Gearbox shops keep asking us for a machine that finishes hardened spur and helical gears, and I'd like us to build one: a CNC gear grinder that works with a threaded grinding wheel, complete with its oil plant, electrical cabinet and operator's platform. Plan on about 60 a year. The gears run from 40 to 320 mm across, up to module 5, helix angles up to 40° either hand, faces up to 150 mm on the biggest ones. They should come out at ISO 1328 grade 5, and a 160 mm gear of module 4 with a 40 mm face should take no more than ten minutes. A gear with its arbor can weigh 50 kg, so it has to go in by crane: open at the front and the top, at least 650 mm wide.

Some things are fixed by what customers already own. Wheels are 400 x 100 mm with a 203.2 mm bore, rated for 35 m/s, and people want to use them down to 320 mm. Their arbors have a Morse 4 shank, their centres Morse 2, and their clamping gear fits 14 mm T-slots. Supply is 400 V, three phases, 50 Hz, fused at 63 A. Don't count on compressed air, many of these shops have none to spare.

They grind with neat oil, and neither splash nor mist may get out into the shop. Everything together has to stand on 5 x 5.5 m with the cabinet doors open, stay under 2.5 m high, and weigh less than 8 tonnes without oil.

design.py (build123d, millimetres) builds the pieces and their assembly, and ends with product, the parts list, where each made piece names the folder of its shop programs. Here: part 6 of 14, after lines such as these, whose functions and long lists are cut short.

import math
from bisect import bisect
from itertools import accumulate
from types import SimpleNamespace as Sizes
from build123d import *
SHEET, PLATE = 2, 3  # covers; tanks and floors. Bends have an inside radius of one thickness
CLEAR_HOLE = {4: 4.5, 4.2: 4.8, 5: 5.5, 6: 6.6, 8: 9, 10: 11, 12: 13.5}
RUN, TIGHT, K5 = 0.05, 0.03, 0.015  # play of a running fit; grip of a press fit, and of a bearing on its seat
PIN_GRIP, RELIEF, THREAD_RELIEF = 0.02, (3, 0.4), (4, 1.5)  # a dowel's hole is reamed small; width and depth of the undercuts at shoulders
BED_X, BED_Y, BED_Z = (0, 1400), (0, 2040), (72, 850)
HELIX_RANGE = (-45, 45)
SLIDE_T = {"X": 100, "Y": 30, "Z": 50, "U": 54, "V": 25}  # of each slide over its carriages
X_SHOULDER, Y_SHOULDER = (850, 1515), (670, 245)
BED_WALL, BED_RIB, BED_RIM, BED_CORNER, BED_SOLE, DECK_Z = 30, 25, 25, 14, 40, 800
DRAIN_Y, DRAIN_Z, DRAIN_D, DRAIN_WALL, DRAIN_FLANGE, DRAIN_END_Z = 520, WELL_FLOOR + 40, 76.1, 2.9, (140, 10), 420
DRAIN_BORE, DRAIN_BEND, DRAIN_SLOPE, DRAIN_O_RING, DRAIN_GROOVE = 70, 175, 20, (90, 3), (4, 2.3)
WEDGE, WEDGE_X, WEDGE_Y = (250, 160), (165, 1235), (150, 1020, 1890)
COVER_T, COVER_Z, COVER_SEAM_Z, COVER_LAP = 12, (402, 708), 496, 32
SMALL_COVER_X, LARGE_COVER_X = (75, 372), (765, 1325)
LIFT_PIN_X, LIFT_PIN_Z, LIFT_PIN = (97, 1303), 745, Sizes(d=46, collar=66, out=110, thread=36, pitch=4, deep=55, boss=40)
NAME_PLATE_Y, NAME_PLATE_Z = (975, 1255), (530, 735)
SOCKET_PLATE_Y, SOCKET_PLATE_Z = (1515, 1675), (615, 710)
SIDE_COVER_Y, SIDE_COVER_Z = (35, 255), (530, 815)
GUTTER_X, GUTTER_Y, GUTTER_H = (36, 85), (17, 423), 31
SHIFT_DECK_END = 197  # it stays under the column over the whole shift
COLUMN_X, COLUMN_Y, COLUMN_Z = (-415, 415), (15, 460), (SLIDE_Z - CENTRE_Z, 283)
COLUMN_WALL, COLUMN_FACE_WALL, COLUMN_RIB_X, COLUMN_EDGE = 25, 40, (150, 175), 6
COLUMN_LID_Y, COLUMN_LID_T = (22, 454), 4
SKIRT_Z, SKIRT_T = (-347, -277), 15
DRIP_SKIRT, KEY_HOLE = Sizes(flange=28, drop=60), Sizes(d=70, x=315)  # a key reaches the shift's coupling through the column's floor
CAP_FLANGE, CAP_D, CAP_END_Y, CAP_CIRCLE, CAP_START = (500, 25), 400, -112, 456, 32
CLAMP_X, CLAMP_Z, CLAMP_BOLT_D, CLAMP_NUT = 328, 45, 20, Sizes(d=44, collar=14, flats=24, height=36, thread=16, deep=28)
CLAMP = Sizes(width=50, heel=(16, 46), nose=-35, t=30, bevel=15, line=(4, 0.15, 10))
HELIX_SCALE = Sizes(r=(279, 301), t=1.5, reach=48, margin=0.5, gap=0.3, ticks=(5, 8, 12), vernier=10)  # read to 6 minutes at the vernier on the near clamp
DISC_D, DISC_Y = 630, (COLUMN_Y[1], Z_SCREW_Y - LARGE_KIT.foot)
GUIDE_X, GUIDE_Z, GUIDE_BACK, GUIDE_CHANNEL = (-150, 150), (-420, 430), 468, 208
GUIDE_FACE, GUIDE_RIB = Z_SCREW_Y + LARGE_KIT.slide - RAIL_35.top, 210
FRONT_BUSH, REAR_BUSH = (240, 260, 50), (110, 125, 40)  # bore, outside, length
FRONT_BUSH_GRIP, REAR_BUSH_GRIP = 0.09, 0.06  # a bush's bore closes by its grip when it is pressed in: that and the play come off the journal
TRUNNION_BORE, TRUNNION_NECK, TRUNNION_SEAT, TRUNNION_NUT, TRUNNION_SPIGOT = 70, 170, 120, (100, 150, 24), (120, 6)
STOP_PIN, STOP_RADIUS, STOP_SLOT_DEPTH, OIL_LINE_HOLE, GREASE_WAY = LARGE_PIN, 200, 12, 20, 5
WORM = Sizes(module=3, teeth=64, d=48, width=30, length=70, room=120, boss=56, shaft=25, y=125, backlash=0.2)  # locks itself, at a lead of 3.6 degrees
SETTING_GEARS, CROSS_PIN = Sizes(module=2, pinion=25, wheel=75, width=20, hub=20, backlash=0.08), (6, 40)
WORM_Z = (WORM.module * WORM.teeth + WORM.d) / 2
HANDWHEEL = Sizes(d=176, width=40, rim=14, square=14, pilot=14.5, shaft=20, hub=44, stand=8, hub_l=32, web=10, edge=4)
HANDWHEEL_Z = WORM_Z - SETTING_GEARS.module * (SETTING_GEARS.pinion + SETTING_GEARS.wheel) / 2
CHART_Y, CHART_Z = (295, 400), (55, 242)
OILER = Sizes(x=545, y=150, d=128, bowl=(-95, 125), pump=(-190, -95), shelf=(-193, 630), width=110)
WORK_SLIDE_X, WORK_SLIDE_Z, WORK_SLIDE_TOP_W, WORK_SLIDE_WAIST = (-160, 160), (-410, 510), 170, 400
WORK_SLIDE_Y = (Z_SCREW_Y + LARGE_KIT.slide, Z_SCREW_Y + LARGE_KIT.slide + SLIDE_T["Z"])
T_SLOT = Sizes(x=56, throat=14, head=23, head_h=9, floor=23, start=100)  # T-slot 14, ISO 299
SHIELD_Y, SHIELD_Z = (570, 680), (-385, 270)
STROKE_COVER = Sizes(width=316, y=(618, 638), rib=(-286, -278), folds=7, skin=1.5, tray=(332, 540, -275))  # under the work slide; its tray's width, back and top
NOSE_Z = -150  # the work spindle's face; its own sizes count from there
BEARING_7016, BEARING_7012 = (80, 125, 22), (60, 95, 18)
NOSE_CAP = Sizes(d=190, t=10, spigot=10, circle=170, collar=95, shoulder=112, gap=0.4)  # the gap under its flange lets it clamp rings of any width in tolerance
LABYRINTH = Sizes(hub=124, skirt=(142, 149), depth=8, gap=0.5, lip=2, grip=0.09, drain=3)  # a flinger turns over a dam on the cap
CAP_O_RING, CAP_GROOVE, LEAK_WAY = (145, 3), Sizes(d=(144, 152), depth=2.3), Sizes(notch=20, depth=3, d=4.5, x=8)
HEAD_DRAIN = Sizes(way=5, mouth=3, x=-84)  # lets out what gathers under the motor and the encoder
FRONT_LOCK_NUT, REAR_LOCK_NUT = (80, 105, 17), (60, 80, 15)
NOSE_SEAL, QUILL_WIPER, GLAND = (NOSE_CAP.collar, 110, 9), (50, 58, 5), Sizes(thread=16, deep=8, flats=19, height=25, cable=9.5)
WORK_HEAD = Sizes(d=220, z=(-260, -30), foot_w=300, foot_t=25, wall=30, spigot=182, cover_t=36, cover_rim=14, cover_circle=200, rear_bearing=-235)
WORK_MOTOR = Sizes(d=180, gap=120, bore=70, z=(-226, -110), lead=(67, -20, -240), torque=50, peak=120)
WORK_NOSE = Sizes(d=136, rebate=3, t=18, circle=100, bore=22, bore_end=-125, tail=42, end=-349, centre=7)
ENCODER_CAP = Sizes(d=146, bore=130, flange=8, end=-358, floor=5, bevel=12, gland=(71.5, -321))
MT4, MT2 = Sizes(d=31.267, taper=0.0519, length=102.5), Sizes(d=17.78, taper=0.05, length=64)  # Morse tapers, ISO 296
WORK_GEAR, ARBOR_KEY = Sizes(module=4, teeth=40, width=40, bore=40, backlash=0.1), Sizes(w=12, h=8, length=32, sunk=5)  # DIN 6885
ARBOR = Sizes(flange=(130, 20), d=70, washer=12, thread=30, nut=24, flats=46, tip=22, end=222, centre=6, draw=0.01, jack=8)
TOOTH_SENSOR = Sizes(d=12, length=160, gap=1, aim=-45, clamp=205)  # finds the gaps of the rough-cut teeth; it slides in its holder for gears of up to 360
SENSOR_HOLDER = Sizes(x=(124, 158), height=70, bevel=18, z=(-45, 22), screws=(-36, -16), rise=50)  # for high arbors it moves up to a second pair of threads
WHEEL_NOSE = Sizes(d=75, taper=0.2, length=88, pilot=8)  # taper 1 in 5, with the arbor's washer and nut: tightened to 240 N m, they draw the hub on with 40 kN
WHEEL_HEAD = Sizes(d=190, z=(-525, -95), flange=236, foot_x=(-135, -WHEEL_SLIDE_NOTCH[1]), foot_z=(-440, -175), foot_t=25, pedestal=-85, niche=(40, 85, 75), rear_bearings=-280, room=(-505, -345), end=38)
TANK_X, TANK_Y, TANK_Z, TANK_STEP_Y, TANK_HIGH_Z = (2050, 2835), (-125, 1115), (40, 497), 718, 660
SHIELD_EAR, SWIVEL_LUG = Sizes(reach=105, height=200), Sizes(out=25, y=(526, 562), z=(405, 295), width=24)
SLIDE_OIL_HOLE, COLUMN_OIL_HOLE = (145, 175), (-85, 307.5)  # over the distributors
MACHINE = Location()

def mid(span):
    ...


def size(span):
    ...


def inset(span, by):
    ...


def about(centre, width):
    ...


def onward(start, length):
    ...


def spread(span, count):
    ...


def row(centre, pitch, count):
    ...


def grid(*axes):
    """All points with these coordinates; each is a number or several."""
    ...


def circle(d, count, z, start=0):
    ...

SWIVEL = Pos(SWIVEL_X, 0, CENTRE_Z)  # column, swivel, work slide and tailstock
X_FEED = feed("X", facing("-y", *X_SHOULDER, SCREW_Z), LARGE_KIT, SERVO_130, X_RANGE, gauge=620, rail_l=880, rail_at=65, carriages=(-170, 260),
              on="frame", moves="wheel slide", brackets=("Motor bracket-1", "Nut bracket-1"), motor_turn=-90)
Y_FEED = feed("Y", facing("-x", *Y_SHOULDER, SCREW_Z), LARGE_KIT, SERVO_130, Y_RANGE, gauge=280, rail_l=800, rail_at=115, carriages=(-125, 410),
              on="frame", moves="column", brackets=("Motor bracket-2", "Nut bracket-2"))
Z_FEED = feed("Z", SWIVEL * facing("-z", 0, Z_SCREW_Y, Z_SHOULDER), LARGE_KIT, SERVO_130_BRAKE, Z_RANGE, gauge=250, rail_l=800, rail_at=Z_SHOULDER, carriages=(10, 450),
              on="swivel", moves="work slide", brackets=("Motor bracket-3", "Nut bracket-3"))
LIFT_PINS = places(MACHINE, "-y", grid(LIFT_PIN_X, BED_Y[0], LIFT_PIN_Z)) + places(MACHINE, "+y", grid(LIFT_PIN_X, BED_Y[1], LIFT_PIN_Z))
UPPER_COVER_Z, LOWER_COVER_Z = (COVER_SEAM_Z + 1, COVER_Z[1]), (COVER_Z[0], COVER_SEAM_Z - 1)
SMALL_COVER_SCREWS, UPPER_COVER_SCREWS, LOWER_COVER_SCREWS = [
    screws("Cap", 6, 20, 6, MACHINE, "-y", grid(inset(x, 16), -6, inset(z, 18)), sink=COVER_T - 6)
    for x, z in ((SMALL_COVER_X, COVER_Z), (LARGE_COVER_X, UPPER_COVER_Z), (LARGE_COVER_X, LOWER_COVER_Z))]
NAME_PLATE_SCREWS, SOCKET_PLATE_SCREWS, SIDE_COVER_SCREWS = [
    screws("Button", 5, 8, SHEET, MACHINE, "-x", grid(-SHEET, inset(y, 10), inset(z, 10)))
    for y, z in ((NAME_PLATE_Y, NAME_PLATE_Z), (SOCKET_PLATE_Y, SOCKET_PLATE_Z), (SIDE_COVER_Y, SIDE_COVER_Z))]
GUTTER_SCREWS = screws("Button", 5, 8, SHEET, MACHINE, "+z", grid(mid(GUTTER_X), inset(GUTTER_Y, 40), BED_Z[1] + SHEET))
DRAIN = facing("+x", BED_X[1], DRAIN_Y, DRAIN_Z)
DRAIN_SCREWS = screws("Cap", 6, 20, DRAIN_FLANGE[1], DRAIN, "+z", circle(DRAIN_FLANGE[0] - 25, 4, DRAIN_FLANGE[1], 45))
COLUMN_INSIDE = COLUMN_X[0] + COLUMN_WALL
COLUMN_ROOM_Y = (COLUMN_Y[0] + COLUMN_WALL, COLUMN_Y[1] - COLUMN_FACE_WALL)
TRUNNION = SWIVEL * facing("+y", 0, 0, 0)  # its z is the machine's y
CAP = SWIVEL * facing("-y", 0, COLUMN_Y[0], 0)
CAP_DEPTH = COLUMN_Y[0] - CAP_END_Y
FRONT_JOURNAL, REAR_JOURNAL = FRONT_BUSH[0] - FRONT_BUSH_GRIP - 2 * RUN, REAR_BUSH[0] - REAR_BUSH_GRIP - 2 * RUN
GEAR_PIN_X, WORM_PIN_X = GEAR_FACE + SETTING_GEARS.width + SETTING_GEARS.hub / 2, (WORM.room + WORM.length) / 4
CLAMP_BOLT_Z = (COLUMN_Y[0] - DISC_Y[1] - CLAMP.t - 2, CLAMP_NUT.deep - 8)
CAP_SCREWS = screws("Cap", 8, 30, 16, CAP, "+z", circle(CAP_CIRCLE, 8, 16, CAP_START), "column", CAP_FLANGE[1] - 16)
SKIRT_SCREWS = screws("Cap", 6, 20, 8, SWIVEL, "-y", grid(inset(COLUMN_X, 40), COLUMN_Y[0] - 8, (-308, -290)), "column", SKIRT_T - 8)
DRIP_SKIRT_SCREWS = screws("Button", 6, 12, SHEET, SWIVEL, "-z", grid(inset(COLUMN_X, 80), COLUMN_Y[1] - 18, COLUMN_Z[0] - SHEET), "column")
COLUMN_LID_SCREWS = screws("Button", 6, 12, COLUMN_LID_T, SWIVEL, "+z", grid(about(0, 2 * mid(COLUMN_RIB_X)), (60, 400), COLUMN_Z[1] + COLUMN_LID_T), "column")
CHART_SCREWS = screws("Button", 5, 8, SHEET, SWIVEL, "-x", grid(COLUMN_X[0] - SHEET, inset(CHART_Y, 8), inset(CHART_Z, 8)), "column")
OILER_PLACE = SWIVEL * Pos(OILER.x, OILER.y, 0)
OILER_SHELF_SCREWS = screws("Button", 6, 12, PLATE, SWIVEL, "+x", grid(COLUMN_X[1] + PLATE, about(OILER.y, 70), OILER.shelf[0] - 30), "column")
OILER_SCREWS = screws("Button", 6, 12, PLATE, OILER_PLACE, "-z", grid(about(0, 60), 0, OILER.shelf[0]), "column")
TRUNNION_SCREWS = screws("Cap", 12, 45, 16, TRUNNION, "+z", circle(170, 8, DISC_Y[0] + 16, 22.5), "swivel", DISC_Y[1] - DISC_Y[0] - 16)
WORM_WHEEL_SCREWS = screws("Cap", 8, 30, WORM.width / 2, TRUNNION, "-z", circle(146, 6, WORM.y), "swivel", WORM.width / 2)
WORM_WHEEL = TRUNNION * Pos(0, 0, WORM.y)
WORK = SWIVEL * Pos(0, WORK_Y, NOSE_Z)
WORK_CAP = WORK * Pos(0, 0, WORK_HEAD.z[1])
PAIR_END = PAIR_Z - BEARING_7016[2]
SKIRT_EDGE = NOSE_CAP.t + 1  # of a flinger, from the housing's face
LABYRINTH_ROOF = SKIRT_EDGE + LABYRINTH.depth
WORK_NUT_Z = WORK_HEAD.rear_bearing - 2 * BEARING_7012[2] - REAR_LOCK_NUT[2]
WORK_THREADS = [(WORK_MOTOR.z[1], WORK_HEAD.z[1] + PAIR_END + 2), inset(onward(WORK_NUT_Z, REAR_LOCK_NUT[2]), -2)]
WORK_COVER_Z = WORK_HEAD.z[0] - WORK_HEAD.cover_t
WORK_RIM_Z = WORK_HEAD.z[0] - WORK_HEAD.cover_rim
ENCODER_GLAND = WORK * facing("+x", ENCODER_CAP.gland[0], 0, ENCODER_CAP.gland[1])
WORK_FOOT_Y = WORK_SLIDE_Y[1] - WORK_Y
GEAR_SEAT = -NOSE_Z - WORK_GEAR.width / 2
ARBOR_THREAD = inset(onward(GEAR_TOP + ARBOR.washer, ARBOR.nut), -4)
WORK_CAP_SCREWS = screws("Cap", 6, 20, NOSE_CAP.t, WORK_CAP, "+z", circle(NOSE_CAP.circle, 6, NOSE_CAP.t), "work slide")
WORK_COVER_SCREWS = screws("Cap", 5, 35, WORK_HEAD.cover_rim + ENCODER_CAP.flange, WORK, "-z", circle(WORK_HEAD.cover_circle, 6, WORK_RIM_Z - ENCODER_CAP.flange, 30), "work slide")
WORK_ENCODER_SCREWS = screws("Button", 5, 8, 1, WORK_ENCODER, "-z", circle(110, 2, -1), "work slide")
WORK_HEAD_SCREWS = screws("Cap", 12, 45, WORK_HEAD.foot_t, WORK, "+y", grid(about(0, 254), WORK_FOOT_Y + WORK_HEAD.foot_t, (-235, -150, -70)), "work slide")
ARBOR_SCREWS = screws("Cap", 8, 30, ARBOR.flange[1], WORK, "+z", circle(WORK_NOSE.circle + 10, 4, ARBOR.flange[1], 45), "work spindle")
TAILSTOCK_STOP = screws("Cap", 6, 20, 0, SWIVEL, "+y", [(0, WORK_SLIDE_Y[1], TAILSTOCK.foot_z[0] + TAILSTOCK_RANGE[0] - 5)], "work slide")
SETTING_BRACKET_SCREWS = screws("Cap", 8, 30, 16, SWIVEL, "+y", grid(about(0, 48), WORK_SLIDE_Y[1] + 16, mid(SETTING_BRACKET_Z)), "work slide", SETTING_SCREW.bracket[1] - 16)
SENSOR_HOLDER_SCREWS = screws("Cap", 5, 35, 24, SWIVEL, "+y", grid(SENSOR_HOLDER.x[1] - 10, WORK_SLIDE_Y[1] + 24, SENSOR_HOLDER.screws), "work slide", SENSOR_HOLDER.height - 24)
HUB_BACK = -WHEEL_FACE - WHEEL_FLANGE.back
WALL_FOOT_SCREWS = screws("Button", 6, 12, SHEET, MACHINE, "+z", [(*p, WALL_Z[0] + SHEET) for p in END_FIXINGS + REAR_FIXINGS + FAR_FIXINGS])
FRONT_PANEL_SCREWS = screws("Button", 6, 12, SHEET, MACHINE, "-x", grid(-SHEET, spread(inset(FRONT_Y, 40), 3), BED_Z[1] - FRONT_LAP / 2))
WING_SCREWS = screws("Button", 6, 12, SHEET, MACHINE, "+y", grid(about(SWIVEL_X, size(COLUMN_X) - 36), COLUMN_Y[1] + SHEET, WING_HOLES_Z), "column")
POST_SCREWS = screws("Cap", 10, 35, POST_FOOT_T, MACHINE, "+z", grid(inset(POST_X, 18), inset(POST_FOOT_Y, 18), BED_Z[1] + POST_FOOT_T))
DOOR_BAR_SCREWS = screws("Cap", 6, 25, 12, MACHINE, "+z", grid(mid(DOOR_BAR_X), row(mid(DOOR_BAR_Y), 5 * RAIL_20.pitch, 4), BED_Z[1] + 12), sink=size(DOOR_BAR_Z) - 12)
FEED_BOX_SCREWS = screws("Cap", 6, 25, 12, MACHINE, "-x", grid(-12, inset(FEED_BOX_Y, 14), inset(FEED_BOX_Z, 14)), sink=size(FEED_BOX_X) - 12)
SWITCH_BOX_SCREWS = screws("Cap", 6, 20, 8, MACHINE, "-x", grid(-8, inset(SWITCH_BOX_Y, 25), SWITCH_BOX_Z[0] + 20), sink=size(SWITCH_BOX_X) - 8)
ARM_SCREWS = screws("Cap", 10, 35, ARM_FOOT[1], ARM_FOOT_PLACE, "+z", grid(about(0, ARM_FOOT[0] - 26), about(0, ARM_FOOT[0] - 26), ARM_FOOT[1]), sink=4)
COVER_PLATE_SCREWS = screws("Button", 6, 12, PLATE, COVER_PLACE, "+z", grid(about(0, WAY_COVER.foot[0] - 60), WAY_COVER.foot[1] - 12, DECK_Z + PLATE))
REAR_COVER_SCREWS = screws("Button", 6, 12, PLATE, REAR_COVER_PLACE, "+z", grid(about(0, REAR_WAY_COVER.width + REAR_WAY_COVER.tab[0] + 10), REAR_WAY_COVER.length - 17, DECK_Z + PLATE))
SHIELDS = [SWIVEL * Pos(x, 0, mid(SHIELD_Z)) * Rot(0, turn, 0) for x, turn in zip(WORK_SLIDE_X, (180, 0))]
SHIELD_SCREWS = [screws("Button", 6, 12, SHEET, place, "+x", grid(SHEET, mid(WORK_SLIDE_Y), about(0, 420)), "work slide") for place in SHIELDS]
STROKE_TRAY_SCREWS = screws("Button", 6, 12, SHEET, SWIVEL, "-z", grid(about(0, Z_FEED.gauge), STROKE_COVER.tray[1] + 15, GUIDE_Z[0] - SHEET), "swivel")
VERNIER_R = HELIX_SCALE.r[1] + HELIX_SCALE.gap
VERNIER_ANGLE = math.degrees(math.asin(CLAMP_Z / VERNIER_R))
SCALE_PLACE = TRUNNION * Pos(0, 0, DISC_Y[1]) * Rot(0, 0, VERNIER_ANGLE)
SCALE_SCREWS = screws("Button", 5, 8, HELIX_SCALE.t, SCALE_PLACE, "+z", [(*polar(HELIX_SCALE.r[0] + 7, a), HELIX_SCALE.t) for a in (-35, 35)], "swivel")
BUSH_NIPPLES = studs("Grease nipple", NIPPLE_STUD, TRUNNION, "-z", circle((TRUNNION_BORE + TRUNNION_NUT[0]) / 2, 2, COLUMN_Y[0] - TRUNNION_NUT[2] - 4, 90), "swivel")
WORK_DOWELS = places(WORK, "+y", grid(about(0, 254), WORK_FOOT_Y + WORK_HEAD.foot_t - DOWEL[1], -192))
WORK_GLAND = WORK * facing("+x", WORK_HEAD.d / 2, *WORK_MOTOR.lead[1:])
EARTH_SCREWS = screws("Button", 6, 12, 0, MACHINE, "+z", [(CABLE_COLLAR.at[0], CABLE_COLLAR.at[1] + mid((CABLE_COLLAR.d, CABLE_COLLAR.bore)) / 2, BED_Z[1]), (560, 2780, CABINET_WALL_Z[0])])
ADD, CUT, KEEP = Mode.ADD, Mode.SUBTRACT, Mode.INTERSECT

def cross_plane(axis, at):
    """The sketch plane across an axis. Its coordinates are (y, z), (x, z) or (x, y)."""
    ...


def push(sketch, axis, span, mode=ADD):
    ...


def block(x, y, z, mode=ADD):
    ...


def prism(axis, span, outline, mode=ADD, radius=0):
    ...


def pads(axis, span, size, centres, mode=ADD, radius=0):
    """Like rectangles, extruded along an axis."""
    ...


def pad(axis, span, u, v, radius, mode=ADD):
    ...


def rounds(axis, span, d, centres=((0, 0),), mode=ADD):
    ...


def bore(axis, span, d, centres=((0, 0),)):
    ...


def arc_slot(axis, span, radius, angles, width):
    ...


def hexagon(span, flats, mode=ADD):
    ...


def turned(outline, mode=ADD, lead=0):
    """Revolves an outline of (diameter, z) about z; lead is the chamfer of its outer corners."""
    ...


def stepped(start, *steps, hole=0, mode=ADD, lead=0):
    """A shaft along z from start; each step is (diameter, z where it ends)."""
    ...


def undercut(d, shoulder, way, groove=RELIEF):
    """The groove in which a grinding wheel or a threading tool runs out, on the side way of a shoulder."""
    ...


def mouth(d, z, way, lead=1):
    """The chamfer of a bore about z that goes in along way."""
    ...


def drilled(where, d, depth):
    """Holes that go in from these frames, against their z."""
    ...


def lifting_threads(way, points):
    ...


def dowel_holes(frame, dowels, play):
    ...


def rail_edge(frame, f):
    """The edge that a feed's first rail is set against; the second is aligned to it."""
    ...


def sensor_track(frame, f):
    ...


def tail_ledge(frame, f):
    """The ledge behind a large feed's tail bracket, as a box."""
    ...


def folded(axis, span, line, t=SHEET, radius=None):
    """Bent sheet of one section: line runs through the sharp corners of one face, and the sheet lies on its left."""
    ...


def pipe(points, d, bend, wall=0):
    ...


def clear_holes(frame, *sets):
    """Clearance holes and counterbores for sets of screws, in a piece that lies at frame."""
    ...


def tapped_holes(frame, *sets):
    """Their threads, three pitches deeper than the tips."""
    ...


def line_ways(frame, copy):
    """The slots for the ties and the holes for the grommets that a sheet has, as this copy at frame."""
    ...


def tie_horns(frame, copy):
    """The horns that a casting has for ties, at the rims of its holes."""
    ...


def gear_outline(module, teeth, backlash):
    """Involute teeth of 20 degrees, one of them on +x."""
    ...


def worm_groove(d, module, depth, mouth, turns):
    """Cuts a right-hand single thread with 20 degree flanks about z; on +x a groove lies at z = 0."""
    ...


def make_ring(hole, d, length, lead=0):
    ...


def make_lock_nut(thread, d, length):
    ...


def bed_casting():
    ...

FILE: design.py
def make_bed():
    with BuildPart() as bed:
        bed_casting()
        drilled(LIFT_PINS, LIFT_PIN.thread, BED_WALL + LIFT_PIN.boss)
        tapped_holes(MACHINE, X_FEED.rail_screws, X_FEED.foot_screws, Y_FEED.rail_screws, Y_FEED.foot_screws, SMALL_COVER_SCREWS, UPPER_COVER_SCREWS,
                     LOWER_COVER_SCREWS, NAME_PLATE_SCREWS, SOCKET_PLATE_SCREWS, SIDE_COVER_SCREWS, GUTTER_SCREWS, DRAIN_SCREWS, WALL_FOOT_SCREWS,
                     FRONT_PANEL_SCREWS, DOOR_BAR_SCREWS, POST_SCREWS, ARM_SCREWS, FEED_BOX_SCREWS, SWITCH_BOX_SCREWS, X_FEED.tail_screws, Y_FEED.tail_screws, COVER_PLATE_SCREWS, REAR_COVER_SCREWS, EARTH_SCREWS)
    return bed.part


def make_levelling_wedge():
    length, width = WEDGE
    with BuildPart() as wedge:
        pad("z", (0, BED_Z[0]), about(0, length), about(0, width), 6)
        for side in about(0, width):  # the partings between base, wedge and top
            for low, high in ((17, 29), (54, 42)):
                prism("y", about(side, 2), [(-length / 2, low), (length / 2, high), (length / 2, high + 1.5), (-length / 2, low + 1.5)], CUT)
        rounds("x", onward(-length / 2, -16), 27, [(0, BED_Z[0] / 2)])
    return wedge.part


def make_lifting_pin():
    p = LIFT_PIN
    with BuildPart() as pin:
        stepped(-p.deep, (p.thread, 0), (p.collar, 14), (p.d, p.out - 22), (p.collar, p.out))
        chamfer(pin.edges().group_by(Axis.Z)[-1], 4)
        chamfer(pin.edges().group_by(Axis.Z)[0], 3)
        undercut(p.thread, 0, -1, (2 * p.pitch, 3))
        bore("z", onward(p.out, -3), 30)
        bore("x", about(0, p.collar), 12, [(0, p.out - 40)])  # for a tommy bar
    return pin.part


def bed_cover(x, z, fixing):
    with BuildPart() as cover:
        pad("y", (-COVER_T, 0), x, z, 5)
        clear_holes(MACHINE, fixing)
    return cover.part


def make_small_bed_cover():
    return bed_cover(SMALL_COVER_X, COVER_Z, SMALL_COVER_SCREWS)


def make_upper_bed_cover():
    return bed_cover(LARGE_COVER_X, UPPER_COVER_Z, UPPER_COVER_SCREWS)


def make_lower_bed_cover():
    return bed_cover(LARGE_COVER_X, LOWER_COVER_Z, LOWER_COVER_SCREWS)


def make_name_plate():
    with BuildPart() as plate:
        pad("x", (-SHEET, 0), NAME_PLATE_Y, NAME_PLATE_Z, 4)
        clear_holes(MACHINE, NAME_PLATE_SCREWS)
    return plate.part


def make_socket_plate():
    with BuildPart() as plate:
        pad("x", (-SHEET, 0), SOCKET_PLATE_Y, SOCKET_PLATE_Z, 4)
        pads("x", (-8, 25), (44, 48), grid(about(mid(SOCKET_PLATE_Y), 56), mid(SOCKET_PLATE_Z)), radius=8)  # two sockets under flaps
        clear_holes(MACHINE, SOCKET_PLATE_SCREWS)
    return plate.part


def make_side_bed_cover():
    with BuildPart() as cover:
        pad("x", (-SHEET, 0), SIDE_COVER_Y, SIDE_COVER_Z, 4)
        clear_holes(MACHINE, SIDE_COVER_SCREWS)
        line_ways(MACHINE, "Side bed cover-1")
    return cover.part


def make_gutter():  # catches what drips from the open door; its deck reaches under the column, so that no gap opens for a finger and the rails' ends stay covered
    (outer, inner), (near, far), floor = GUTTER_X, GUTTER_Y, BED_Z[1]
    rim, top = floor + GUTTER_H, floor + GUTTER_H + SHEET
    with BuildPart() as gutter:
        folded("y", inset(GUTTER_Y, 2 * SHEET), [(outer, rim), (outer, floor), (inner, floor), (inner, rim), (SHIFT_DECK_END, rim)])
        folded("x", inset(GUTTER_X, 2 * SHEET), [(near, rim), (near, floor), (far, floor), (far, rim)])
        folded("x", (inner + 2 * SHEET, SHIFT_DECK_END), [(far - 2 * SHEET, top), (near, top), (near, floor)])
        pad("x", onward(inner, -SHEET), onward(far - 20, -60), onward(floor + 9, 12), 4, CUT)  # spills into the bed's tray
        clear_holes(MACHINE, GUTTER_SCREWS)
    return gutter.part


def make_drain_flange():
    with BuildPart() as flange:
        stepped(0, DRAIN_FLANGE, hole=DRAIN_D + 0.4)
        stepped(0, (DRAIN_O_RING[0] - 1 + 2 * DRAIN_GROOVE[0], DRAIN_GROOVE[1]), hole=DRAIN_O_RING[0] - 1, mode=CUT)
        clear_holes(DRAIN, DRAIN_SCREWS)
    return flange.part


def drain_course():
    reach, fall, straight = TANK_X[0] + 40 - BED_X[1], DRAIN_Z - DRAIN_END_Z, 170
    return [(0, 0, 0), (0, 0, straight), (0, -fall, straight + fall / math.tan(math.radians(DRAIN_SLOPE))), (0, -fall, reach)]


def make_drain_pipe():
    with BuildPart() as tube:
        pipe(drain_course(), DRAIN_D, DRAIN_BEND, DRAIN_WALL)
    return tube.part

# ======== Column and helix swivel ========
def column_casting():
    inside_z, rib = (COLUMN_Z[0] + SLIDE_T["Y"], COLUMN_Z[1] - COLUMN_WALL), COLUMN_RIB_X
    pad("z", COLUMN_Z, COLUMN_X, COLUMN_Y, COLUMN_EDGE)
    for x in ((COLUMN_INSIDE, -rib[1]), (-rib[0], rib[0]), (rib[1], -COLUMN_INSIDE)):  # three rooms, open under the lid
        pad("z", inside_z, x, COLUMN_ROOM_Y, 6, CUT)
    for x in ((COLUMN_INSIDE, -rib[1] - 15), inset((-rib[0], rib[0]), 40), (rib[1] + 15, -COLUMN_INSIDE)):
        pad("z", (inside_z[1], COLUMN_Z[1]), x, COLUMN_ROOM_Y, 6, CUT)
    bore("x", (-rib[1], rib[1]), 180, [(mid(COLUMN_ROOM_Y) + 30, -130)])
    rounds("y", onward(COLUMN_Y[1], -FRONT_BUSH[2]), 2 * rib[0] - 4)
    rounds("y", onward(COLUMN_Y[0], REAR_BUSH[2]), REAR_BUSH[1] + 55)
    for side in (-1, 1):
        rounds("x", sorted((side * WORM.room / 2, side * rib[0])), WORM.boss, [(WORM.y, WORM_Z)])
    bore("y", onward(COLUMN_Y[0], COLUMN_WALL), 60, [(0, -140)])  # for lines to the trunnion's bore, under the cap
    bore("z", onward(COLUMN_Z[0], SLIDE_T["Y"]), KEY_HOLE.d, [(KEY_HOLE.x, Y_SHOULDER[1])])
    tie_horns(SWIVEL, "Column-1")


def make_column():
    with BuildPart() as column:
        column_casting()
        bore("y", onward(COLUMN_Y[1], -FRONT_BUSH[2]), FRONT_BUSH[1])
        bore("y", onward(COLUMN_Y[0], REAR_BUSH[2]), REAR_BUSH[1])
        bore("x", (COLUMN_X[0], COLUMN_RIB_X[1]), WORM.shaft, [(WORM.y, WORM_Z)])
        bore("x", (COLUMN_X[0], -COLUMN_RIB_X[0]), HANDWHEEL.shaft, [(WORM.y, HANDWHEEL_Z)])
        bore("y", COLUMN_Y, CLAMP_BOLT_D + 1, grid((-CLAMP_X, CLAMP_X), CLAMP_Z))
        bore("y", onward(COLUMN_Y[1], -COLUMN_FACE_WALL), STOP_PIN[0] - PIN_GRIP, [(0, -STOP_RADIUS)])
        bore("x", onward(COLUMN_X[1], -COLUMN_WALL), OIL_LINE_HOLE, [(OILER.y + OILER.width, OILER.shelf[0])])  # way oil, in from the pump and down to the ways
        bore("z", onward(COLUMN_Z[0], SLIDE_T["Y"]), OIL_LINE_HOLE, [COLUMN_OIL_HOLE])
        x, y, z = sensor_track(SWIVEL, Y_FEED)
        pad("z", z, x, y, 6, CUT)
        lifting_threads("+z", grid(about(0, 2 * mid(COLUMN_RIB_X)), mid(COLUMN_Y), COLUMN_Z[1]))
        clear_holes(SWIVEL, Y_FEED.carriage_screws, Y_FEED.block_screws)
        tapped_holes(SWIVEL, CAP_SCREWS, SKIRT_SCREWS, COLUMN_LID_SCREWS, CHART_SCREWS, OILER_SHELF_SCREWS, WING_SCREWS, DRIP_SKIRT_SCREWS)
    return column.part


def make_column_lid():
    with BuildPart() as lid:
        pad("z", onward(COLUMN_Z[1], COLUMN_LID_T), inset(COLUMN_X, 8), COLUMN_LID_Y, 4)
        clear_holes(SWIVEL, COLUMN_LID_SCREWS)
    return lid.part


def make_way_skirt():  # shuts the gap over the column's ways
    with BuildPart() as skirt:
        block(COLUMN_X, onward(COLUMN_Y[0], -SKIRT_T), SKIRT_Z)
        chamfer(skirt.edges().filter_by(Axis.X).group_by(Axis.Z)[-1].sort_by(Axis.Y)[0], 4)
        clear_holes(SWIVEL, SKIRT_SCREWS)
    return skirt.part


def make_drip_skirt():  # shuts that gap toward the work room: it laps the bed's ledge, and sheds the oil into the well
    face, under = COLUMN_Y[1] - 0.5, COLUMN_Z[0]
    with BuildPart() as skirt:
        folded("x", inset(COLUMN_X, SHEET), [(face, under - DRIP_SKIRT.drop), (face, under), (face - DRIP_SKIRT.flange, under)])
        clear_holes(SWIVEL, DRIP_SKIRT_SCREWS)
    return skirt.part


def make_chart_plate():
    with BuildPart() as plate:
        pad("x", onward(COLUMN_X[0], -SHEET), CHART_Y, CHART_Z, 4)
        clear_holes(SWIVEL, CHART_SCREWS)
    return plate.part


def make_cap_flange():
    with BuildPart() as flange:
        stepped(0, CAP_FLANGE, hole=CAP_D - 14)
        chamfer(flange.edges().group_by(Axis.Z)[-1].sort_by(SortBy.RADIUS)[-1], 2)
        clear_holes(CAP, CAP_SCREWS)
    return flange.part


def make_cap_shell():
    return make_ring(CAP_D - 2 * SHEET, CAP_D, CAP_DEPTH - CAP_FLANGE[1] - SHEET)


def make_cap_end():
    with BuildPart() as disc:
        rounds("z", (0, SHEET), CAP_D)
    return disc.part


def make_front_swivel_bush():
    return make_ring(FRONT_BUSH[0], FRONT_BUSH[1] + FRONT_BUSH_GRIP, FRONT_BUSH[2], 1.5)


def make_rear_swivel_bush():
    return make_ring(REAR_BUSH[0], REAR_BUSH[1] + REAR_BUSH_GRIP, REAR_BUSH[2], 1.5)


def swivel_casting():
    rounds("y", DISC_Y, DISC_D)
    pad("y", (GUIDE_BACK, GUIDE_FACE), GUIDE_X, GUIDE_Z, 6)
    for z in (-130, 0, 130):  # ribs from the disc to the ways
        prism("z", about(z, 20), [(-GUIDE_RIB, DISC_Y[1]), (GUIDE_RIB, DISC_Y[1]), (GUIDE_X[1], GUIDE_FACE - 20), (GUIDE_X[0], GUIDE_FACE - 20)])
    pad("y", (DISC_Y[1], GUIDE_FACE), about(0, GUIDE_CHANNEL), (GUIDE_Z[0] + 30, GUIDE_Z[1] + 30), 15, CUT)
    bore("z", onward(GUIDE_Z[0], 30), 36, [(0, DISC_Y[1] + 20)])  # lets the oil out
    lug = SWIVEL_LUG
    pads("y", lug.y, (2 * lug.out, lug.width), grid(GUIDE_X[1], lug.z), radius=5)  # for the ties of the motor's cables
    rail_edge(SWIVEL, Z_FEED)
    block(*tail_ledge(SWIVEL, Z_FEED))


def make_swivel():  # carries the work slide's rails, and is set to the helix angle
    with BuildPart() as swivel:
        swivel_casting()
        bore("y", onward(DISC_Y[0], TRUNNION_SPIGOT[1] + 1), TRUNNION_SPIGOT[0])
        bore("y", DISC_Y, TRUNNION_BORE)
        arc_slot("y", onward(DISC_Y[0], STOP_SLOT_DEPTH), STOP_RADIUS, [a - 90 for a in HELIX_RANGE], STOP_PIN[0] + 0.2)
        lifting_threads("+z", grid(about(0, Z_FEED.gauge), DISC_Y[1] + 20, GUIDE_Z[1]))
        clear_holes(SWIVEL, TRUNNION_SCREWS)
        tapped_holes(SWIVEL, Z_FEED.rail_screws, Z_FEED.foot_screws, Z_FEED.tail_screws, SCALE_SCREWS, STROKE_TRAY_SCREWS)
        for z in SWIVEL_LUG.z:
            bore("y", SWIVEL_LUG.y, 9, [(GUIDE_X[1] + SWIVEL_LUG.out - 11, z)])
    return swivel.part


def helix_ticks():
    """One for each degree: its angle and its length."""
    return [(a, HELIX_SCALE.ticks[(a % 5 == 0) + (a % 10 == 0)]) for a in range(-HELIX_SCALE.reach, HELIX_SCALE.reach + 1)]


def make_helix_scale():
    s = HELIX_SCALE
    with BuildPart() as sector:
        stepped(0, (2 * s.r[1], s.t), hole=2 * s.r[0])
        prism("z", (0, s.t), [(0, 0), *[polar(2 * s.r[1], a) for a in about(0, 2 * (s.reach + s.margin))]], KEEP)
        for length in s.ticks:
            with Locations(*[Rot(0, 0, a) * Pos(s.r[1], 0, s.t) for a, long in helix_ticks() if long == length]):
                Box(2 * length, 0.2, 0.6, mode=CUT)
        clear_holes(SCALE_PLACE, SCALE_SCREWS)
    return sector.part


def make_trunnion():  # hollow, for the work slide's way oil line
    wheel, end, shoulder = about(WORM.y, WORM.width), COLUMN_Y[0] - TRUNNION_NUT[2] - 4, COLUMN_Y[0] - 0.1
    with BuildPart() as trunnion:
        stepped(end, (TRUNNION_NUT[0], shoulder), (REAR_JOURNAL, wheel[0] - 10), (TRUNNION_SEAT - TIGHT, wheel[1]), (TRUNNION_NECK, COLUMN_Y[1] - FRONT_BUSH[2] - 20),
                (FRONT_JOURNAL, COLUMN_Y[1]), (TRUNNION_SPIGOT[0] - TIGHT, COLUMN_Y[1] + TRUNNION_SPIGOT[1]), hole=TRUNNION_BORE, lead=1.5)
        undercut(TRUNNION_NUT[0], shoulder, -1, THREAD_RELIEF)
        for seat, z in zip(BUSH_NIPPLES.seats, (COLUMN_Y[1] - FRONT_BUSH[2] / 2, COLUMN_Y[0] + REAR_BUSH[2] / 2)):  # a grease way to the unloaded side of each bush
            y = (TRUNNION.inverse() * seat).position.Y
            bore("z", (end, z + GREASE_WAY), GREASE_WAY, [(0, y)])
            bore("y", sorted((y, math.copysign(FRONT_BUSH[0], y))), GREASE_WAY - 1, [(0, z)])
        tapped_holes(TRUNNION, TRUNNION_SCREWS, WORM_WHEEL_SCREWS, BUSH_NIPPLES)
    return trunnion.part


def make_worm_wheel():  # hobbed as a helical gear, at the worm's lead angle
    twist = math.degrees(WORM.width * (WORM.module / WORM.d) / (WORM.module * WORM.teeth / 2))
    teeth = Pos(0, 0, -WORM.width / 2) * Rot(0, 0, -twist / 2) * gear_outline(WORM.module, WORM.teeth, WORM.backlash).face()
    with BuildPart() as wheel:
        add(Solid.extrude_linear_with_rotation(teeth, (0, 0, -WORM.width / 2), (0, 0, WORM.width), twist))
        bore("z", about(0, WORM.width), TRUNNION_SEAT)
        clear_holes(WORM_WHEEL, WORM_WHEEL_SCREWS)
    return wheel.part


def make_swivel_worm():
    m, tip, end = WORM.module, WORM.d + 2 * WORM.module, WORM.room / 2 - 0.1
    with BuildPart() as worm:
        stepped(-end, (CROSS_PIN[1], -WORM.length / 2), (tip, WORM.length / 2), (CROSS_PIN[1], end), hole=WORM.shaft)
        worm_groove(tip, m, 2.25 * m, math.pi * m / 2 + 2 * m * math.tan(math.radians(20)) + 0.1, 10)
        bore("x", about(0, tip), CROSS_PIN[0] - PIN_GRIP, [(0, WORM_PIN_X)])
    return worm.part


def make_worm_shaft():
    with BuildPart() as shaft:
        rounds("z", (COLUMN_X[0] + 9, COLUMN_RIB_X[1] - 5), WORM.shaft - RUN)
        chamfer(shaft.edges().filter_by(GeomType.CIRCLE), 1)
        bore("y", about(0, WORM.shaft), CROSS_PIN[0] - PIN_GRIP, grid(0, (GEAR_PIN_X, WORM_PIN_X)))
    return shaft.part


def setting_gear(teeth, hole, turn):
    g = SETTING_GEARS
    with BuildPart() as gear:
        extrude(Rot(0, 0, turn) * gear_outline(g.module, teeth, g.backlash), g.width, dir=(0, 0, 1))
        rounds("z", onward(g.width, g.hub), CROSS_PIN[1])
        bore("z", (0, g.width + g.hub), hole)
        bore("y", about(0, CROSS_PIN[1]), CROSS_PIN[0] - PIN_GRIP, [(0, g.width + g.hub / 2)])
    return gear.part


def make_setting_wheel():
    return setting_gear(SETTING_GEARS.wheel, WORM.shaft, 180 / SETTING_GEARS.wheel - 90)


def make_setting_pinion():
    return setting_gear(SETTING_GEARS.pinion, HANDWHEEL.shaft, 90)


def square_end(start, end):
    """The square on a shaft that drives a handwheel, with the thread for its screw."""
    with BuildSketch(cross_plane("z", start)) as sketch:
        Rectangle(HANDWHEEL.square - RUN, HANDWHEEL.square - RUN)
    push(sketch, "z", (start, end - 0.5))
    bore("z", onward(end, -20), 6)


def make_setting_shaft():
    with BuildPart() as shaft:
        rounds("z", (COLUMN_X[0] + COLUMN_RIB_X[0] + 2, 0), HANDWHEEL.shaft - RUN)
        chamfer(shaft.edges().group_by(Axis.Z)[0], 1)
        square_end(0, HANDWHEEL.hub_l)
        bore("y", about(0, HANDWHEEL.shaft), CROSS_PIN[0] - PIN_GRIP, [(0, COLUMN_X[0] - 0.1 - GEAR_PIN_X)])
    return shaft.part


def square_hole(span):
    pads("z", span, (HANDWHEEL.square,) * 2, [(0, 0)], CUT)
    bore("z", span, HANDWHEEL.pilot)


def make_handwheel():
    h = HANDWHEEL
    front, floor = h.stand + h.width, h.stand + h.web
    with BuildPart() as wheel:
        turned([(0, 0), (h.hub, 0), (h.hub, h.stand), (h.d, h.stand), (h.d, front), (h.d - 2 * h.rim, front), (h.d - 2 * h.rim, floor), (h.hub, floor), (h.hub, h.hub_l), (0, h.hub_l)])
        fillet([edge for edge in wheel.edges().filter_by(GeomType.CIRCLE) if round(edge.center().Z) in (front, floor)], h.edge)
        square_hole((0, front))
    return wheel.part


def make_handwheel_washer():
    return make_ring(CLEAR_HOLE[6], 30, 4)


def make_worm_shaft_plug():
    with BuildPart() as plug:
        stepped(-4, (64, 0), (WORM.shaft + RUN, 8))
        chamfer(plug.edges().group_by(Axis.Z)[0] + plug.edges().group_by(Axis.Z)[-1], 1)
    return plug.part


def vernier_lines():
    """Ten parts in nine degrees; each line as the centre of the cutter that scribes it."""
    (d, deep, _), parts = CLAMP.line, HELIX_SCALE.vernier
    return [tuple(Vector(polar(VERNIER_R - d / 2 + deep, a)) - Vector(CLAMP_X, CLAMP_Z))[:2] for a in row(VERNIER_ANGLE, 1 - 1 / parts, parts + 1)]


def make_swivel_clamp():  # its heel stands on the column, its nose on the disc
    c, disc = CLAMP, size(DISC_Y)
    top = disc + c.t
    with BuildPart() as clamp:
        prism("y", about(0, c.width), [(c.heel[0], 0), (c.heel[1], 0), (c.heel[1], top), (c.nose + c.bevel, top), (c.nose, top - c.bevel), (c.nose, disc), (c.heel[0], disc)])
        bore("z", (0, top), CLAMP_BOLT_D)
        bore("z", (0, top), 2 * VERNIER_R, [(-CLAMP_X, -CLAMP_Z)])
        bore("z", onward(disc, c.line[2]), c.line[0], vernier_lines())
    return clamp.part


def make_clamp_bolt():  # a stud through the column, from the clamp to its nut
    with BuildPart() as bolt:
        stepped(CLAMP_BOLT_Z[0], (CLAMP_BOLT_D, -8), (CLAMP_NUT.thread, CLAMP_BOLT_Z[1]))
        chamfer(bolt.edges().group_by(Axis.Z)[0] + bolt.edges().group_by(Axis.Z)[-1], 1.5)
        undercut(CLAMP_NUT.thread, -8, 1, THREAD_RELIEF)
    return bolt.part


def make_clamp_nut():
    n = CLAMP_NUT
    with BuildPart() as nut:
        stepped(0, (n.d, n.collar), lead=1.5)
        hexagon((n.collar, n.height), n.flats)
        bore("z", (0, n.deep), n.thread)
    return nut.part


def make_oiler_shelf():
    low, reach = OILER.shelf
    with BuildPart() as shelf:
        folded("y", about(OILER.y, OILER.width), [(reach, low - 95), (reach, low + PLATE), (COLUMN_X[1], low + PLATE), (COLUMN_X[1], low - 95)], PLATE)
        clear_holes(SWIVEL, OILER_SHELF_SCREWS, OILER_SCREWS)
    return shelf.part


def make_oiler_pump():
    (low, high), top = OILER.pump, OILER.bowl[1]
    with BuildPart() as pump:
        pad("z", (low, high - 25), about(0, 104), about(0, 90), 12)
        stepped(high - 25, (OILER.d, high), (OILER.d - 12.2, high + 5), (10, top))  # seat and tie rod of the bowl
        turned([(0, top - 20), (OILER.d, top - 20), (OILER.d, top - 4), (50, top + 6), (50, top + 20), (56, top + 20), (56, top + 38), (0, top + 38)])  # lid and filler cap
        rounds("y", (-OILER.d / 2 - 12, 0), 30, [(-25, high - 20)])  # gauge
        rounds("x", (0, 120), 16, [(0, high - 14)])
        pad("x", (120, 200), about(0, 40), about(high, 50), 6)  # pressure switch
        tapped_holes(OILER_PLACE, OILER_SCREWS)
    return pump.part


def make_oiler_bowl():
    with BuildPart() as bowl:
        stepped(OILER.bowl[0], (OILER.d - 4, OILER.bowl[1] - 20), hole=OILER.d - 12)
    return bowl.part


# ======== Work slide, work head and tailstock ========
def stroke_cover_rib():
    """On the work slide's back, below its carriages; it draws the concertina along."""
    return WORK_SLIDE_X, (STROKE_COVER.y[0], WORK_SLIDE_Y[0]), STROKE_COVER.rib


def work_slide_casting(span=WORK_SLIDE_Y):
    (left, right), (low, high), top = WORK_SLIDE_X, WORK_SLIDE_Z, WORK_SLIDE_TOP_W / 2
    prism("y", span, [(left, low), (right, low), (right, WORK_SLIDE_WAIST), (top, high), (-top, high), (left, WORK_SLIDE_WAIST)], radius=20)
    block(*stroke_cover_rib())


def make_work_slide():
    high, face, t = WORK_SLIDE_Z[1], WORK_SLIDE_Y[1], T_SLOT
    with BuildPart() as slide:
        work_slide_casting()
        for x in (-t.x, t.x):  # T-slots 14; each ends in a pocket for the cutter
            for width, depth in ((t.throat, (face - t.floor, face)), (t.head, onward(face - t.floor, t.head_h))):
                block(about(x, width), depth, (t.start, high), CUT)
        bore("y", (face - t.floor, face), t.head + 2, grid((-t.x, t.x), t.start))
        x, y, z = sensor_track(SWIVEL, Z_FEED)
        pad("y", y, x, z, 6, CUT)
        lifting_threads("+z", [(0, WORK_SLIDE_Y[0] + 15, high)])
        dowel_holes(SWIVEL, WORK_DOWELS, -PIN_GRIP)
        clear_holes(SWIVEL, Z_FEED.carriage_screws, Z_FEED.block_screws)
        tapped_holes(SWIVEL, WORK_HEAD_SCREWS, TAILSTOCK_STOP, SETTING_BRACKET_SCREWS, SENSOR_HOLDER_SCREWS, *SHIELD_SCREWS)
        tapped_holes(SWIVEL * Pos(0, 0, -SENSOR_HOLDER.rise), SENSOR_HOLDER_SCREWS)  # the holder's upper place
    return slide.part


def make_way_shield():  # keeps the spray off the work slide's rails; the slide's cables and hoses are tied to its ear
    root = SHIELD_Y[0] + 8
    with BuildPart() as shield:
        pad("x", (0, SHEET), (root, SHIELD_Y[1]), about(0, size(SHIELD_Z)), 8)
        folded("z", about(0, SHIELD_EAR.height), [(0, root), (0, SHIELD_Y[0]), (SHIELD_EAR.reach, SHIELD_Y[0])])
        clear_holes(SHIELDS[0], SHIELD_SCREWS[0])
        line_ways(SHIELDS[1], "Way shield-2")
    return shield.part


def make_stroke_cover():  # over the lower ends of the rails, which the rising slide leaves
    c, z = STROKE_COVER, (GUIDE_Z[0], STROKE_COVER.rib[0])
    ridges = [((c.y[0] + c.skin, c.y[1])[k % 2], at) for k, at in enumerate(spread(inset(z, c.skin), 2 * c.folds + 1))]
    with BuildPart() as cover:
        prism("x", about(0, c.width), ridges + [(y - c.skin, at) for y, at in ridges[::-1]])
        pads("x", about(0, c.width), (size(c.y), c.skin), grid(mid(c.y), inset(z, c.skin / 2)))
    return cover.part


def make_stroke_cover_tray():  # holds its lower end; the cheeks lap the way shields
    (width, back, top), under = STROKE_COVER.tray, GUIDE_Z[0] - SHEET
    with BuildPart() as sheet:
        folded("y", (back, STROKE_COVER.y[1]), [(-width / 2, top), (-width / 2, under), (width / 2, under), (width / 2, top)])
        for side in (-1, 1):  # the way shields pass down through it
            block(sorted((side * STROKE_COVER.width / 2, side * width / 2)), (SHIELD_Y[0] + 4, STROKE_COVER.y[1]), onward(under, 3 * SHEET), CUT)
        clear_holes(SWIVEL, STROKE_TRAY_SCREWS)
    return sheet.part


def work_head_casting():
    h = WORK_HEAD
    rounds("z", h.z, h.d)
    block(about(0, h.d), (WORK_FOOT_Y, 0), h.z)
    pad("y", onward(WORK_FOOT_Y, h.foot_t), about(0, h.foot_w), h.z, 15)
    cell = [(whole - 3 * h.wall) / 2 for whole in (h.d, size(h.z))]  # cored, between two crossed ribs
    pads("y", (WORK_FOOT_Y, -h.d / 2 - 10), cell, grid(about(0, cell[0] + h.wall), about(mid(h.z), cell[1] + h.wall)), CUT, 15)


def work_head_bores():
    """From the face down: the front bearings, their shoulder, the stator's seat and its lead-in; each (diameter, z where it ends)."""
    return [(BEARING_7016[1], WORK_HEAD.z[1] + PAIR_END), (NOSE_CAP.shoulder, WORK_MOTOR.z[1] + 2), (WORK_MOTOR.d - 3 * TIGHT, WORK_MOTOR.z[0] - 4), (WORK_HEAD.spigot, WORK_HEAD.z[0])]


def make_work_head():
    face = WORK_HEAD.z[1]
    with BuildPart() as head:
        work_head_casting()
        stepped(face, *work_head_bores(), mode=CUT)
        mouth(BEARING_7016[1], face, -1)
        drilled([WORK.inverse() * WORK_GLAND], GLAND.thread, WORK_HEAD.wall)
        lifting_threads("+z", [(0, -WORK_HEAD.d / 2 - 15, face)])
        dowel_holes(WORK, WORK_DOWELS, PIN_GRIP)
        clear_holes(WORK, WORK_HEAD_SCREWS)
        tapped_holes(WORK, WORK_CAP_SCREWS, WORK_COVER_SCREWS)
    return head.part


def morse(taper, length, mode=ADD, way=-1, over=0):
    turned([(0, 0), (taper.d + over, 0), (taper.d + over - taper.taper * length, way * length), (0, way * length)], mode)


def centre_hole(face, depth):
    turned([(0, face + depth), (2 * abs(depth) * math.tan(math.radians(30)), face), (0, face)], CUT)


def make_work_spindle():  # nose: a face with an MT4 socket
    n, collar, rear = WORK_NOSE, WORK_HEAD.z[1] - NOSE_CAP.spigot, WORK_HEAD.rear_bearing
    with BuildPart() as spindle:
        stepped(0, (n.d, -n.rebate), (LABYRINTH.skirt[0], WORK_HEAD.z[1] + LABYRINTH_ROOF), (LABYRINTH.hub, -n.t),
                (NOSE_CAP.collar, collar), (BEARING_7016[0] + K5, WORK_THREADS[0][1]), (FRONT_LOCK_NUT[0], WORK_THREADS[0][0]),
                (WORK_MOTOR.bore + TIGHT, rear), (BEARING_7012[0] + K5, WORK_THREADS[1][1]), (REAR_LOCK_NUT[0], WORK_THREADS[1][0]), (n.tail, n.end), lead=1)
        for d, shoulder in ((BEARING_7016[0], collar), (WORK_MOTOR.bore, WORK_THREADS[0][0]), (BEARING_7012[0], rear), (n.tail, WORK_THREADS[1][0])):
            undercut(d, shoulder, -1)
        for nut, span in zip((FRONT_LOCK_NUT, REAR_LOCK_NUT), WORK_THREADS):
            undercut(nut[0], span[1], -1, THREAD_RELIEF)
        bore("z", (n.bore_end, 0), n.bore)  # blind, so that no oil runs down to the encoder
        morse(MT4, MT4.length + 5, CUT)
        centre_hole(n.end, n.centre)
        tapped_holes(WORK, ARBOR_SCREWS)
    return spindle.part


def make_nose_cap():  # clamps the front bearings' outer rings; the dam of its labyrinth keeps the flood from the lip seal
    c, maze = NOSE_CAP, LABYRINTH
    top = LABYRINTH_ROOF - maze.gap
    with BuildPart() as cap:
        stepped(-c.spigot, (BEARING_7016[1] - RUN, c.gap), (c.d, c.t), (maze.skirt[0] - 2 * maze.gap, top), lead=0.5)
        stepped(-c.spigot, (c.shoulder, LEAK_WAY.depth - c.spigot), (c.collar + 0.6, c.t - NOSE_SEAL[2]), (NOSE_SEAL[1], c.t), (maze.hub + 2 * maze.gap, top), mode=CUT)
        mouth(NOSE_SEAL[1], c.t, -1)
        stepped(0, (CAP_GROOVE.d[1], CAP_GROOVE.depth), hole=CAP_GROOVE.d[0], mode=CUT)
        bore("y", (-c.d / 2, 0), maze.drain, [(0, c.t + 2)])  # drains the room before the seal
        block(about(0, LEAK_WAY.notch), (-c.d / 2, 0), onward(-c.spigot, LEAK_WAY.depth), CUT)  # and that behind it
        clear_holes(WORK_CAP, WORK_CAP_SCREWS)
    return cap.part


def make_work_flinger():  # shrunk onto the work spindle's nose
    (inside, outside), seat = LABYRINTH.skirt, -WORK_HEAD.z[1] - WORK_NOSE.rebate
    with BuildPart() as flinger:
        stepped(SKIRT_EDGE, (outside, seat + LABYRINTH.lip), lead=0.5)
        stepped(SKIRT_EDGE, (inside - LABYRINTH.grip, seat), (WORK_NOSE.d + 0.5, seat + LABYRINTH.lip), mode=CUT)
        mouth(inside - LABYRINTH.grip, SKIRT_EDGE, 1, 0.5)
    return flinger.part


def make_wheel_flinger():  # shrunk onto the wheel spindle's collar
    (inside, outside), seat = LABYRINTH.skirt, HUB_BACK - 4 - WHEEL_HEAD.z[1]
    with BuildPart() as flinger:
        stepped(SKIRT_EDGE, (outside, seat + LABYRINTH.lip), lead=0.5)
        stepped(SKIRT_EDGE, (NOSE_CAP.collar - LABYRINTH.grip, seat), (WHEEL_NOSE.d + 10, seat + LABYRINTH.lip), mode=CUT)
        mouth(NOSE_CAP.collar - LABYRINTH.grip, SKIRT_EDGE, 1, 0.5)
        stepped(SKIRT_EDGE, (inside, LABYRINTH_ROOF), hole=LABYRINTH.hub, mode=CUT)
    return flinger.part


def make_bearing_nut(size, d, length):
    with BuildPart() as nut:
        add(make_lock_nut(size, d, length))
        stepped(length - 2, (d, length), hole=1.16 * size, mode=CUT)  # bears on the inner ring only
    return nut.part


def make_work_head_cover():  # the preloaded rear pair floats in it
    h = WORK_HEAD
    with BuildPart() as cover:
        stepped(WORK_COVER_Z, (ENCODER_CAP.bore - 0.2, WORK_RIM_Z), (h.d, h.z[0]), (h.spigot - TIGHT, h.z[0] + 10), (BEARING_7012[1] + 22, h.rear_bearing + 2), lead=1)
        stepped(WORK_COVER_Z, (64, WORK_NUT_Z - 4), (BEARING_7012[1], h.rear_bearing + 2), mode=CUT)
        mouth(BEARING_7012[1], h.rear_bearing + 2, -1)
        bore("z", (WORK_RIM_Z, h.z[0] + 10), HEAD_DRAIN.way, [(HEAD_DRAIN.x, 0)])  # drains the sump round the bearings' boss
        clear_holes(WORK, WORK_COVER_SCREWS)
        tapped_holes(WORK, WORK_ENCODER_SCREWS)
    return cover.part


def make_encoder_cap():  # shuts the encoder, the rear bearings and the motor off from the grinding oil
    c, under, floor = ENCODER_CAP, WORK_RIM_Z - ENCODER_CAP.flange, ENCODER_CAP.end + ENCODER_CAP.floor
    with BuildPart() as cap:
        turned([(0, c.end), (c.d - 2 * c.bevel, c.end), (c.d, c.end + c.bevel), (c.d, under), (WORK_HEAD.d, under), (WORK_HEAD.d, WORK_RIM_Z), (0, WORK_RIM_Z)])
        stepped(floor, (c.bore - 2 * c.flange, floor + c.bevel), (c.bore, WORK_RIM_Z), mode=CUT)
        mouth(c.bore, WORK_RIM_Z, -1)
        stepped(WORK_RIM_Z - CAP_GROOVE.depth, (CAP_GROOVE.d[1], WORK_RIM_Z), hole=CAP_GROOVE.d[0], mode=CUT)
        gland_seat = WORK.inverse() * ENCODER_GLAND
        drilled([gland_seat * Pos(0, 0, PLATE)], GLAND.flats + 5, PLATE)
        drilled([gland_seat], GLAND.thread, GLAND.deep + 2)
        clear_holes(WORK, WORK_COVER_SCREWS)
        bore("z", (c.end, WORK_RIM_Z), HEAD_DRAIN.mouth, grid((0, HEAD_DRAIN.x), 0))
    return cap.part


def make_work_motor_stator():
    m, z = WORK_MOTOR, inset(WORK_MOTOR.z, -2)
    with BuildPart() as stator:
        stepped(z[0], (m.d, z[1]), hole=m.gap + 1.5)
        pad("z", (m.lead[2] - 6, z[0]), onward(m.lead[0], -8), about(m.lead[1], 16), 2)  # where its cable is potted in
    return stator.part


def make_encoder(d, length, shaft, span, holes, hole):
    with BuildPart() as housing:
        stepped(-length, (d, 0), hole=shaft + 0.4)
        pad("z", (-1, 0), about(0, span), about(0, 14), 3)  # spring plate
        bore("z", (-1, 0), shaft + 0.4)
        bore("z", (-1, 0), hole, circle(holes, 2, 0))
    return housing.part

def key_bar(mode=ADD):
    k = ARBOR_KEY
    with BuildSketch(cross_plane("x", WORK_GEAR.bore / 2 - k.sunk)) as sketch:
        with Locations((0, -NOSE_Z)):
            SlotOverall(k.length, k.w, rotation=90)
    push(sketch, "x", (0, k.h), mode)


def make_arbor_key():
    with BuildPart() as key:
        key_bar()
    return key.part


def make_arbor():  # MT4 shank, ground to the spindle so that the flange stands 0.2 off until its screws draw it down
    a = ARBOR
    with BuildPart() as arbor:
        stepped(0, a.flange, (a.d, GEAR_SEAT), (WORK_GEAR.bore - 0.01, ARBOR_THREAD[0]), (a.thread, ARBOR_THREAD[1]), (a.tip, a.end), lead=1)
        undercut(WORK_GEAR.bore, GEAR_SEAT, 1)
        undercut(a.thread, ARBOR_THREAD[0], 1, THREAD_RELIEF)
        morse(MT4, MT4.length, over=a.draw)
        bore("z", (0, a.flange[1]), a.jack, circle(WORK_NOSE.circle + 10, 2, 0))  # two of its screws jack it out here
        centre_hole(a.end, -a.centre)
        key_bar(CUT)
        clear_holes(WORK, ARBOR_SCREWS)
    return arbor.part


def make_work_gear():  # the test piece with which the machine is accepted
    g = WORK_GEAR
    with BuildPart() as gear:
        extrude(gear_outline(g.module, g.teeth, g.backlash), g.width, dir=(0, 0, 1))
        bore("z", (0, g.width), g.bore)
        block((0, g.bore / 2 + ARBOR_KEY.h - ARBOR_KEY.sunk + 0.3), about(0, ARBOR_KEY.w + TIGHT), (0, g.width), CUT)
    return gear.part


def make_tooth_sensor():
    s = TOOTH_SENSOR
    with BuildPart() as sensor:
        stepped(0, (s.d, s.length - 10), (s.d - 1, s.length), lead=0.5)
    return sensor.part


def sensor_holder_outline():
    h, (near, far), (foot, top) = SENSOR_HOLDER, SENSOR_HOLDER.x, onward(WORK_SLIDE_Y[1], SENSOR_HOLDER.height)
    return [(near, foot), (far, foot), (far, top), (near + h.bevel, top), (near, top - h.bevel)]
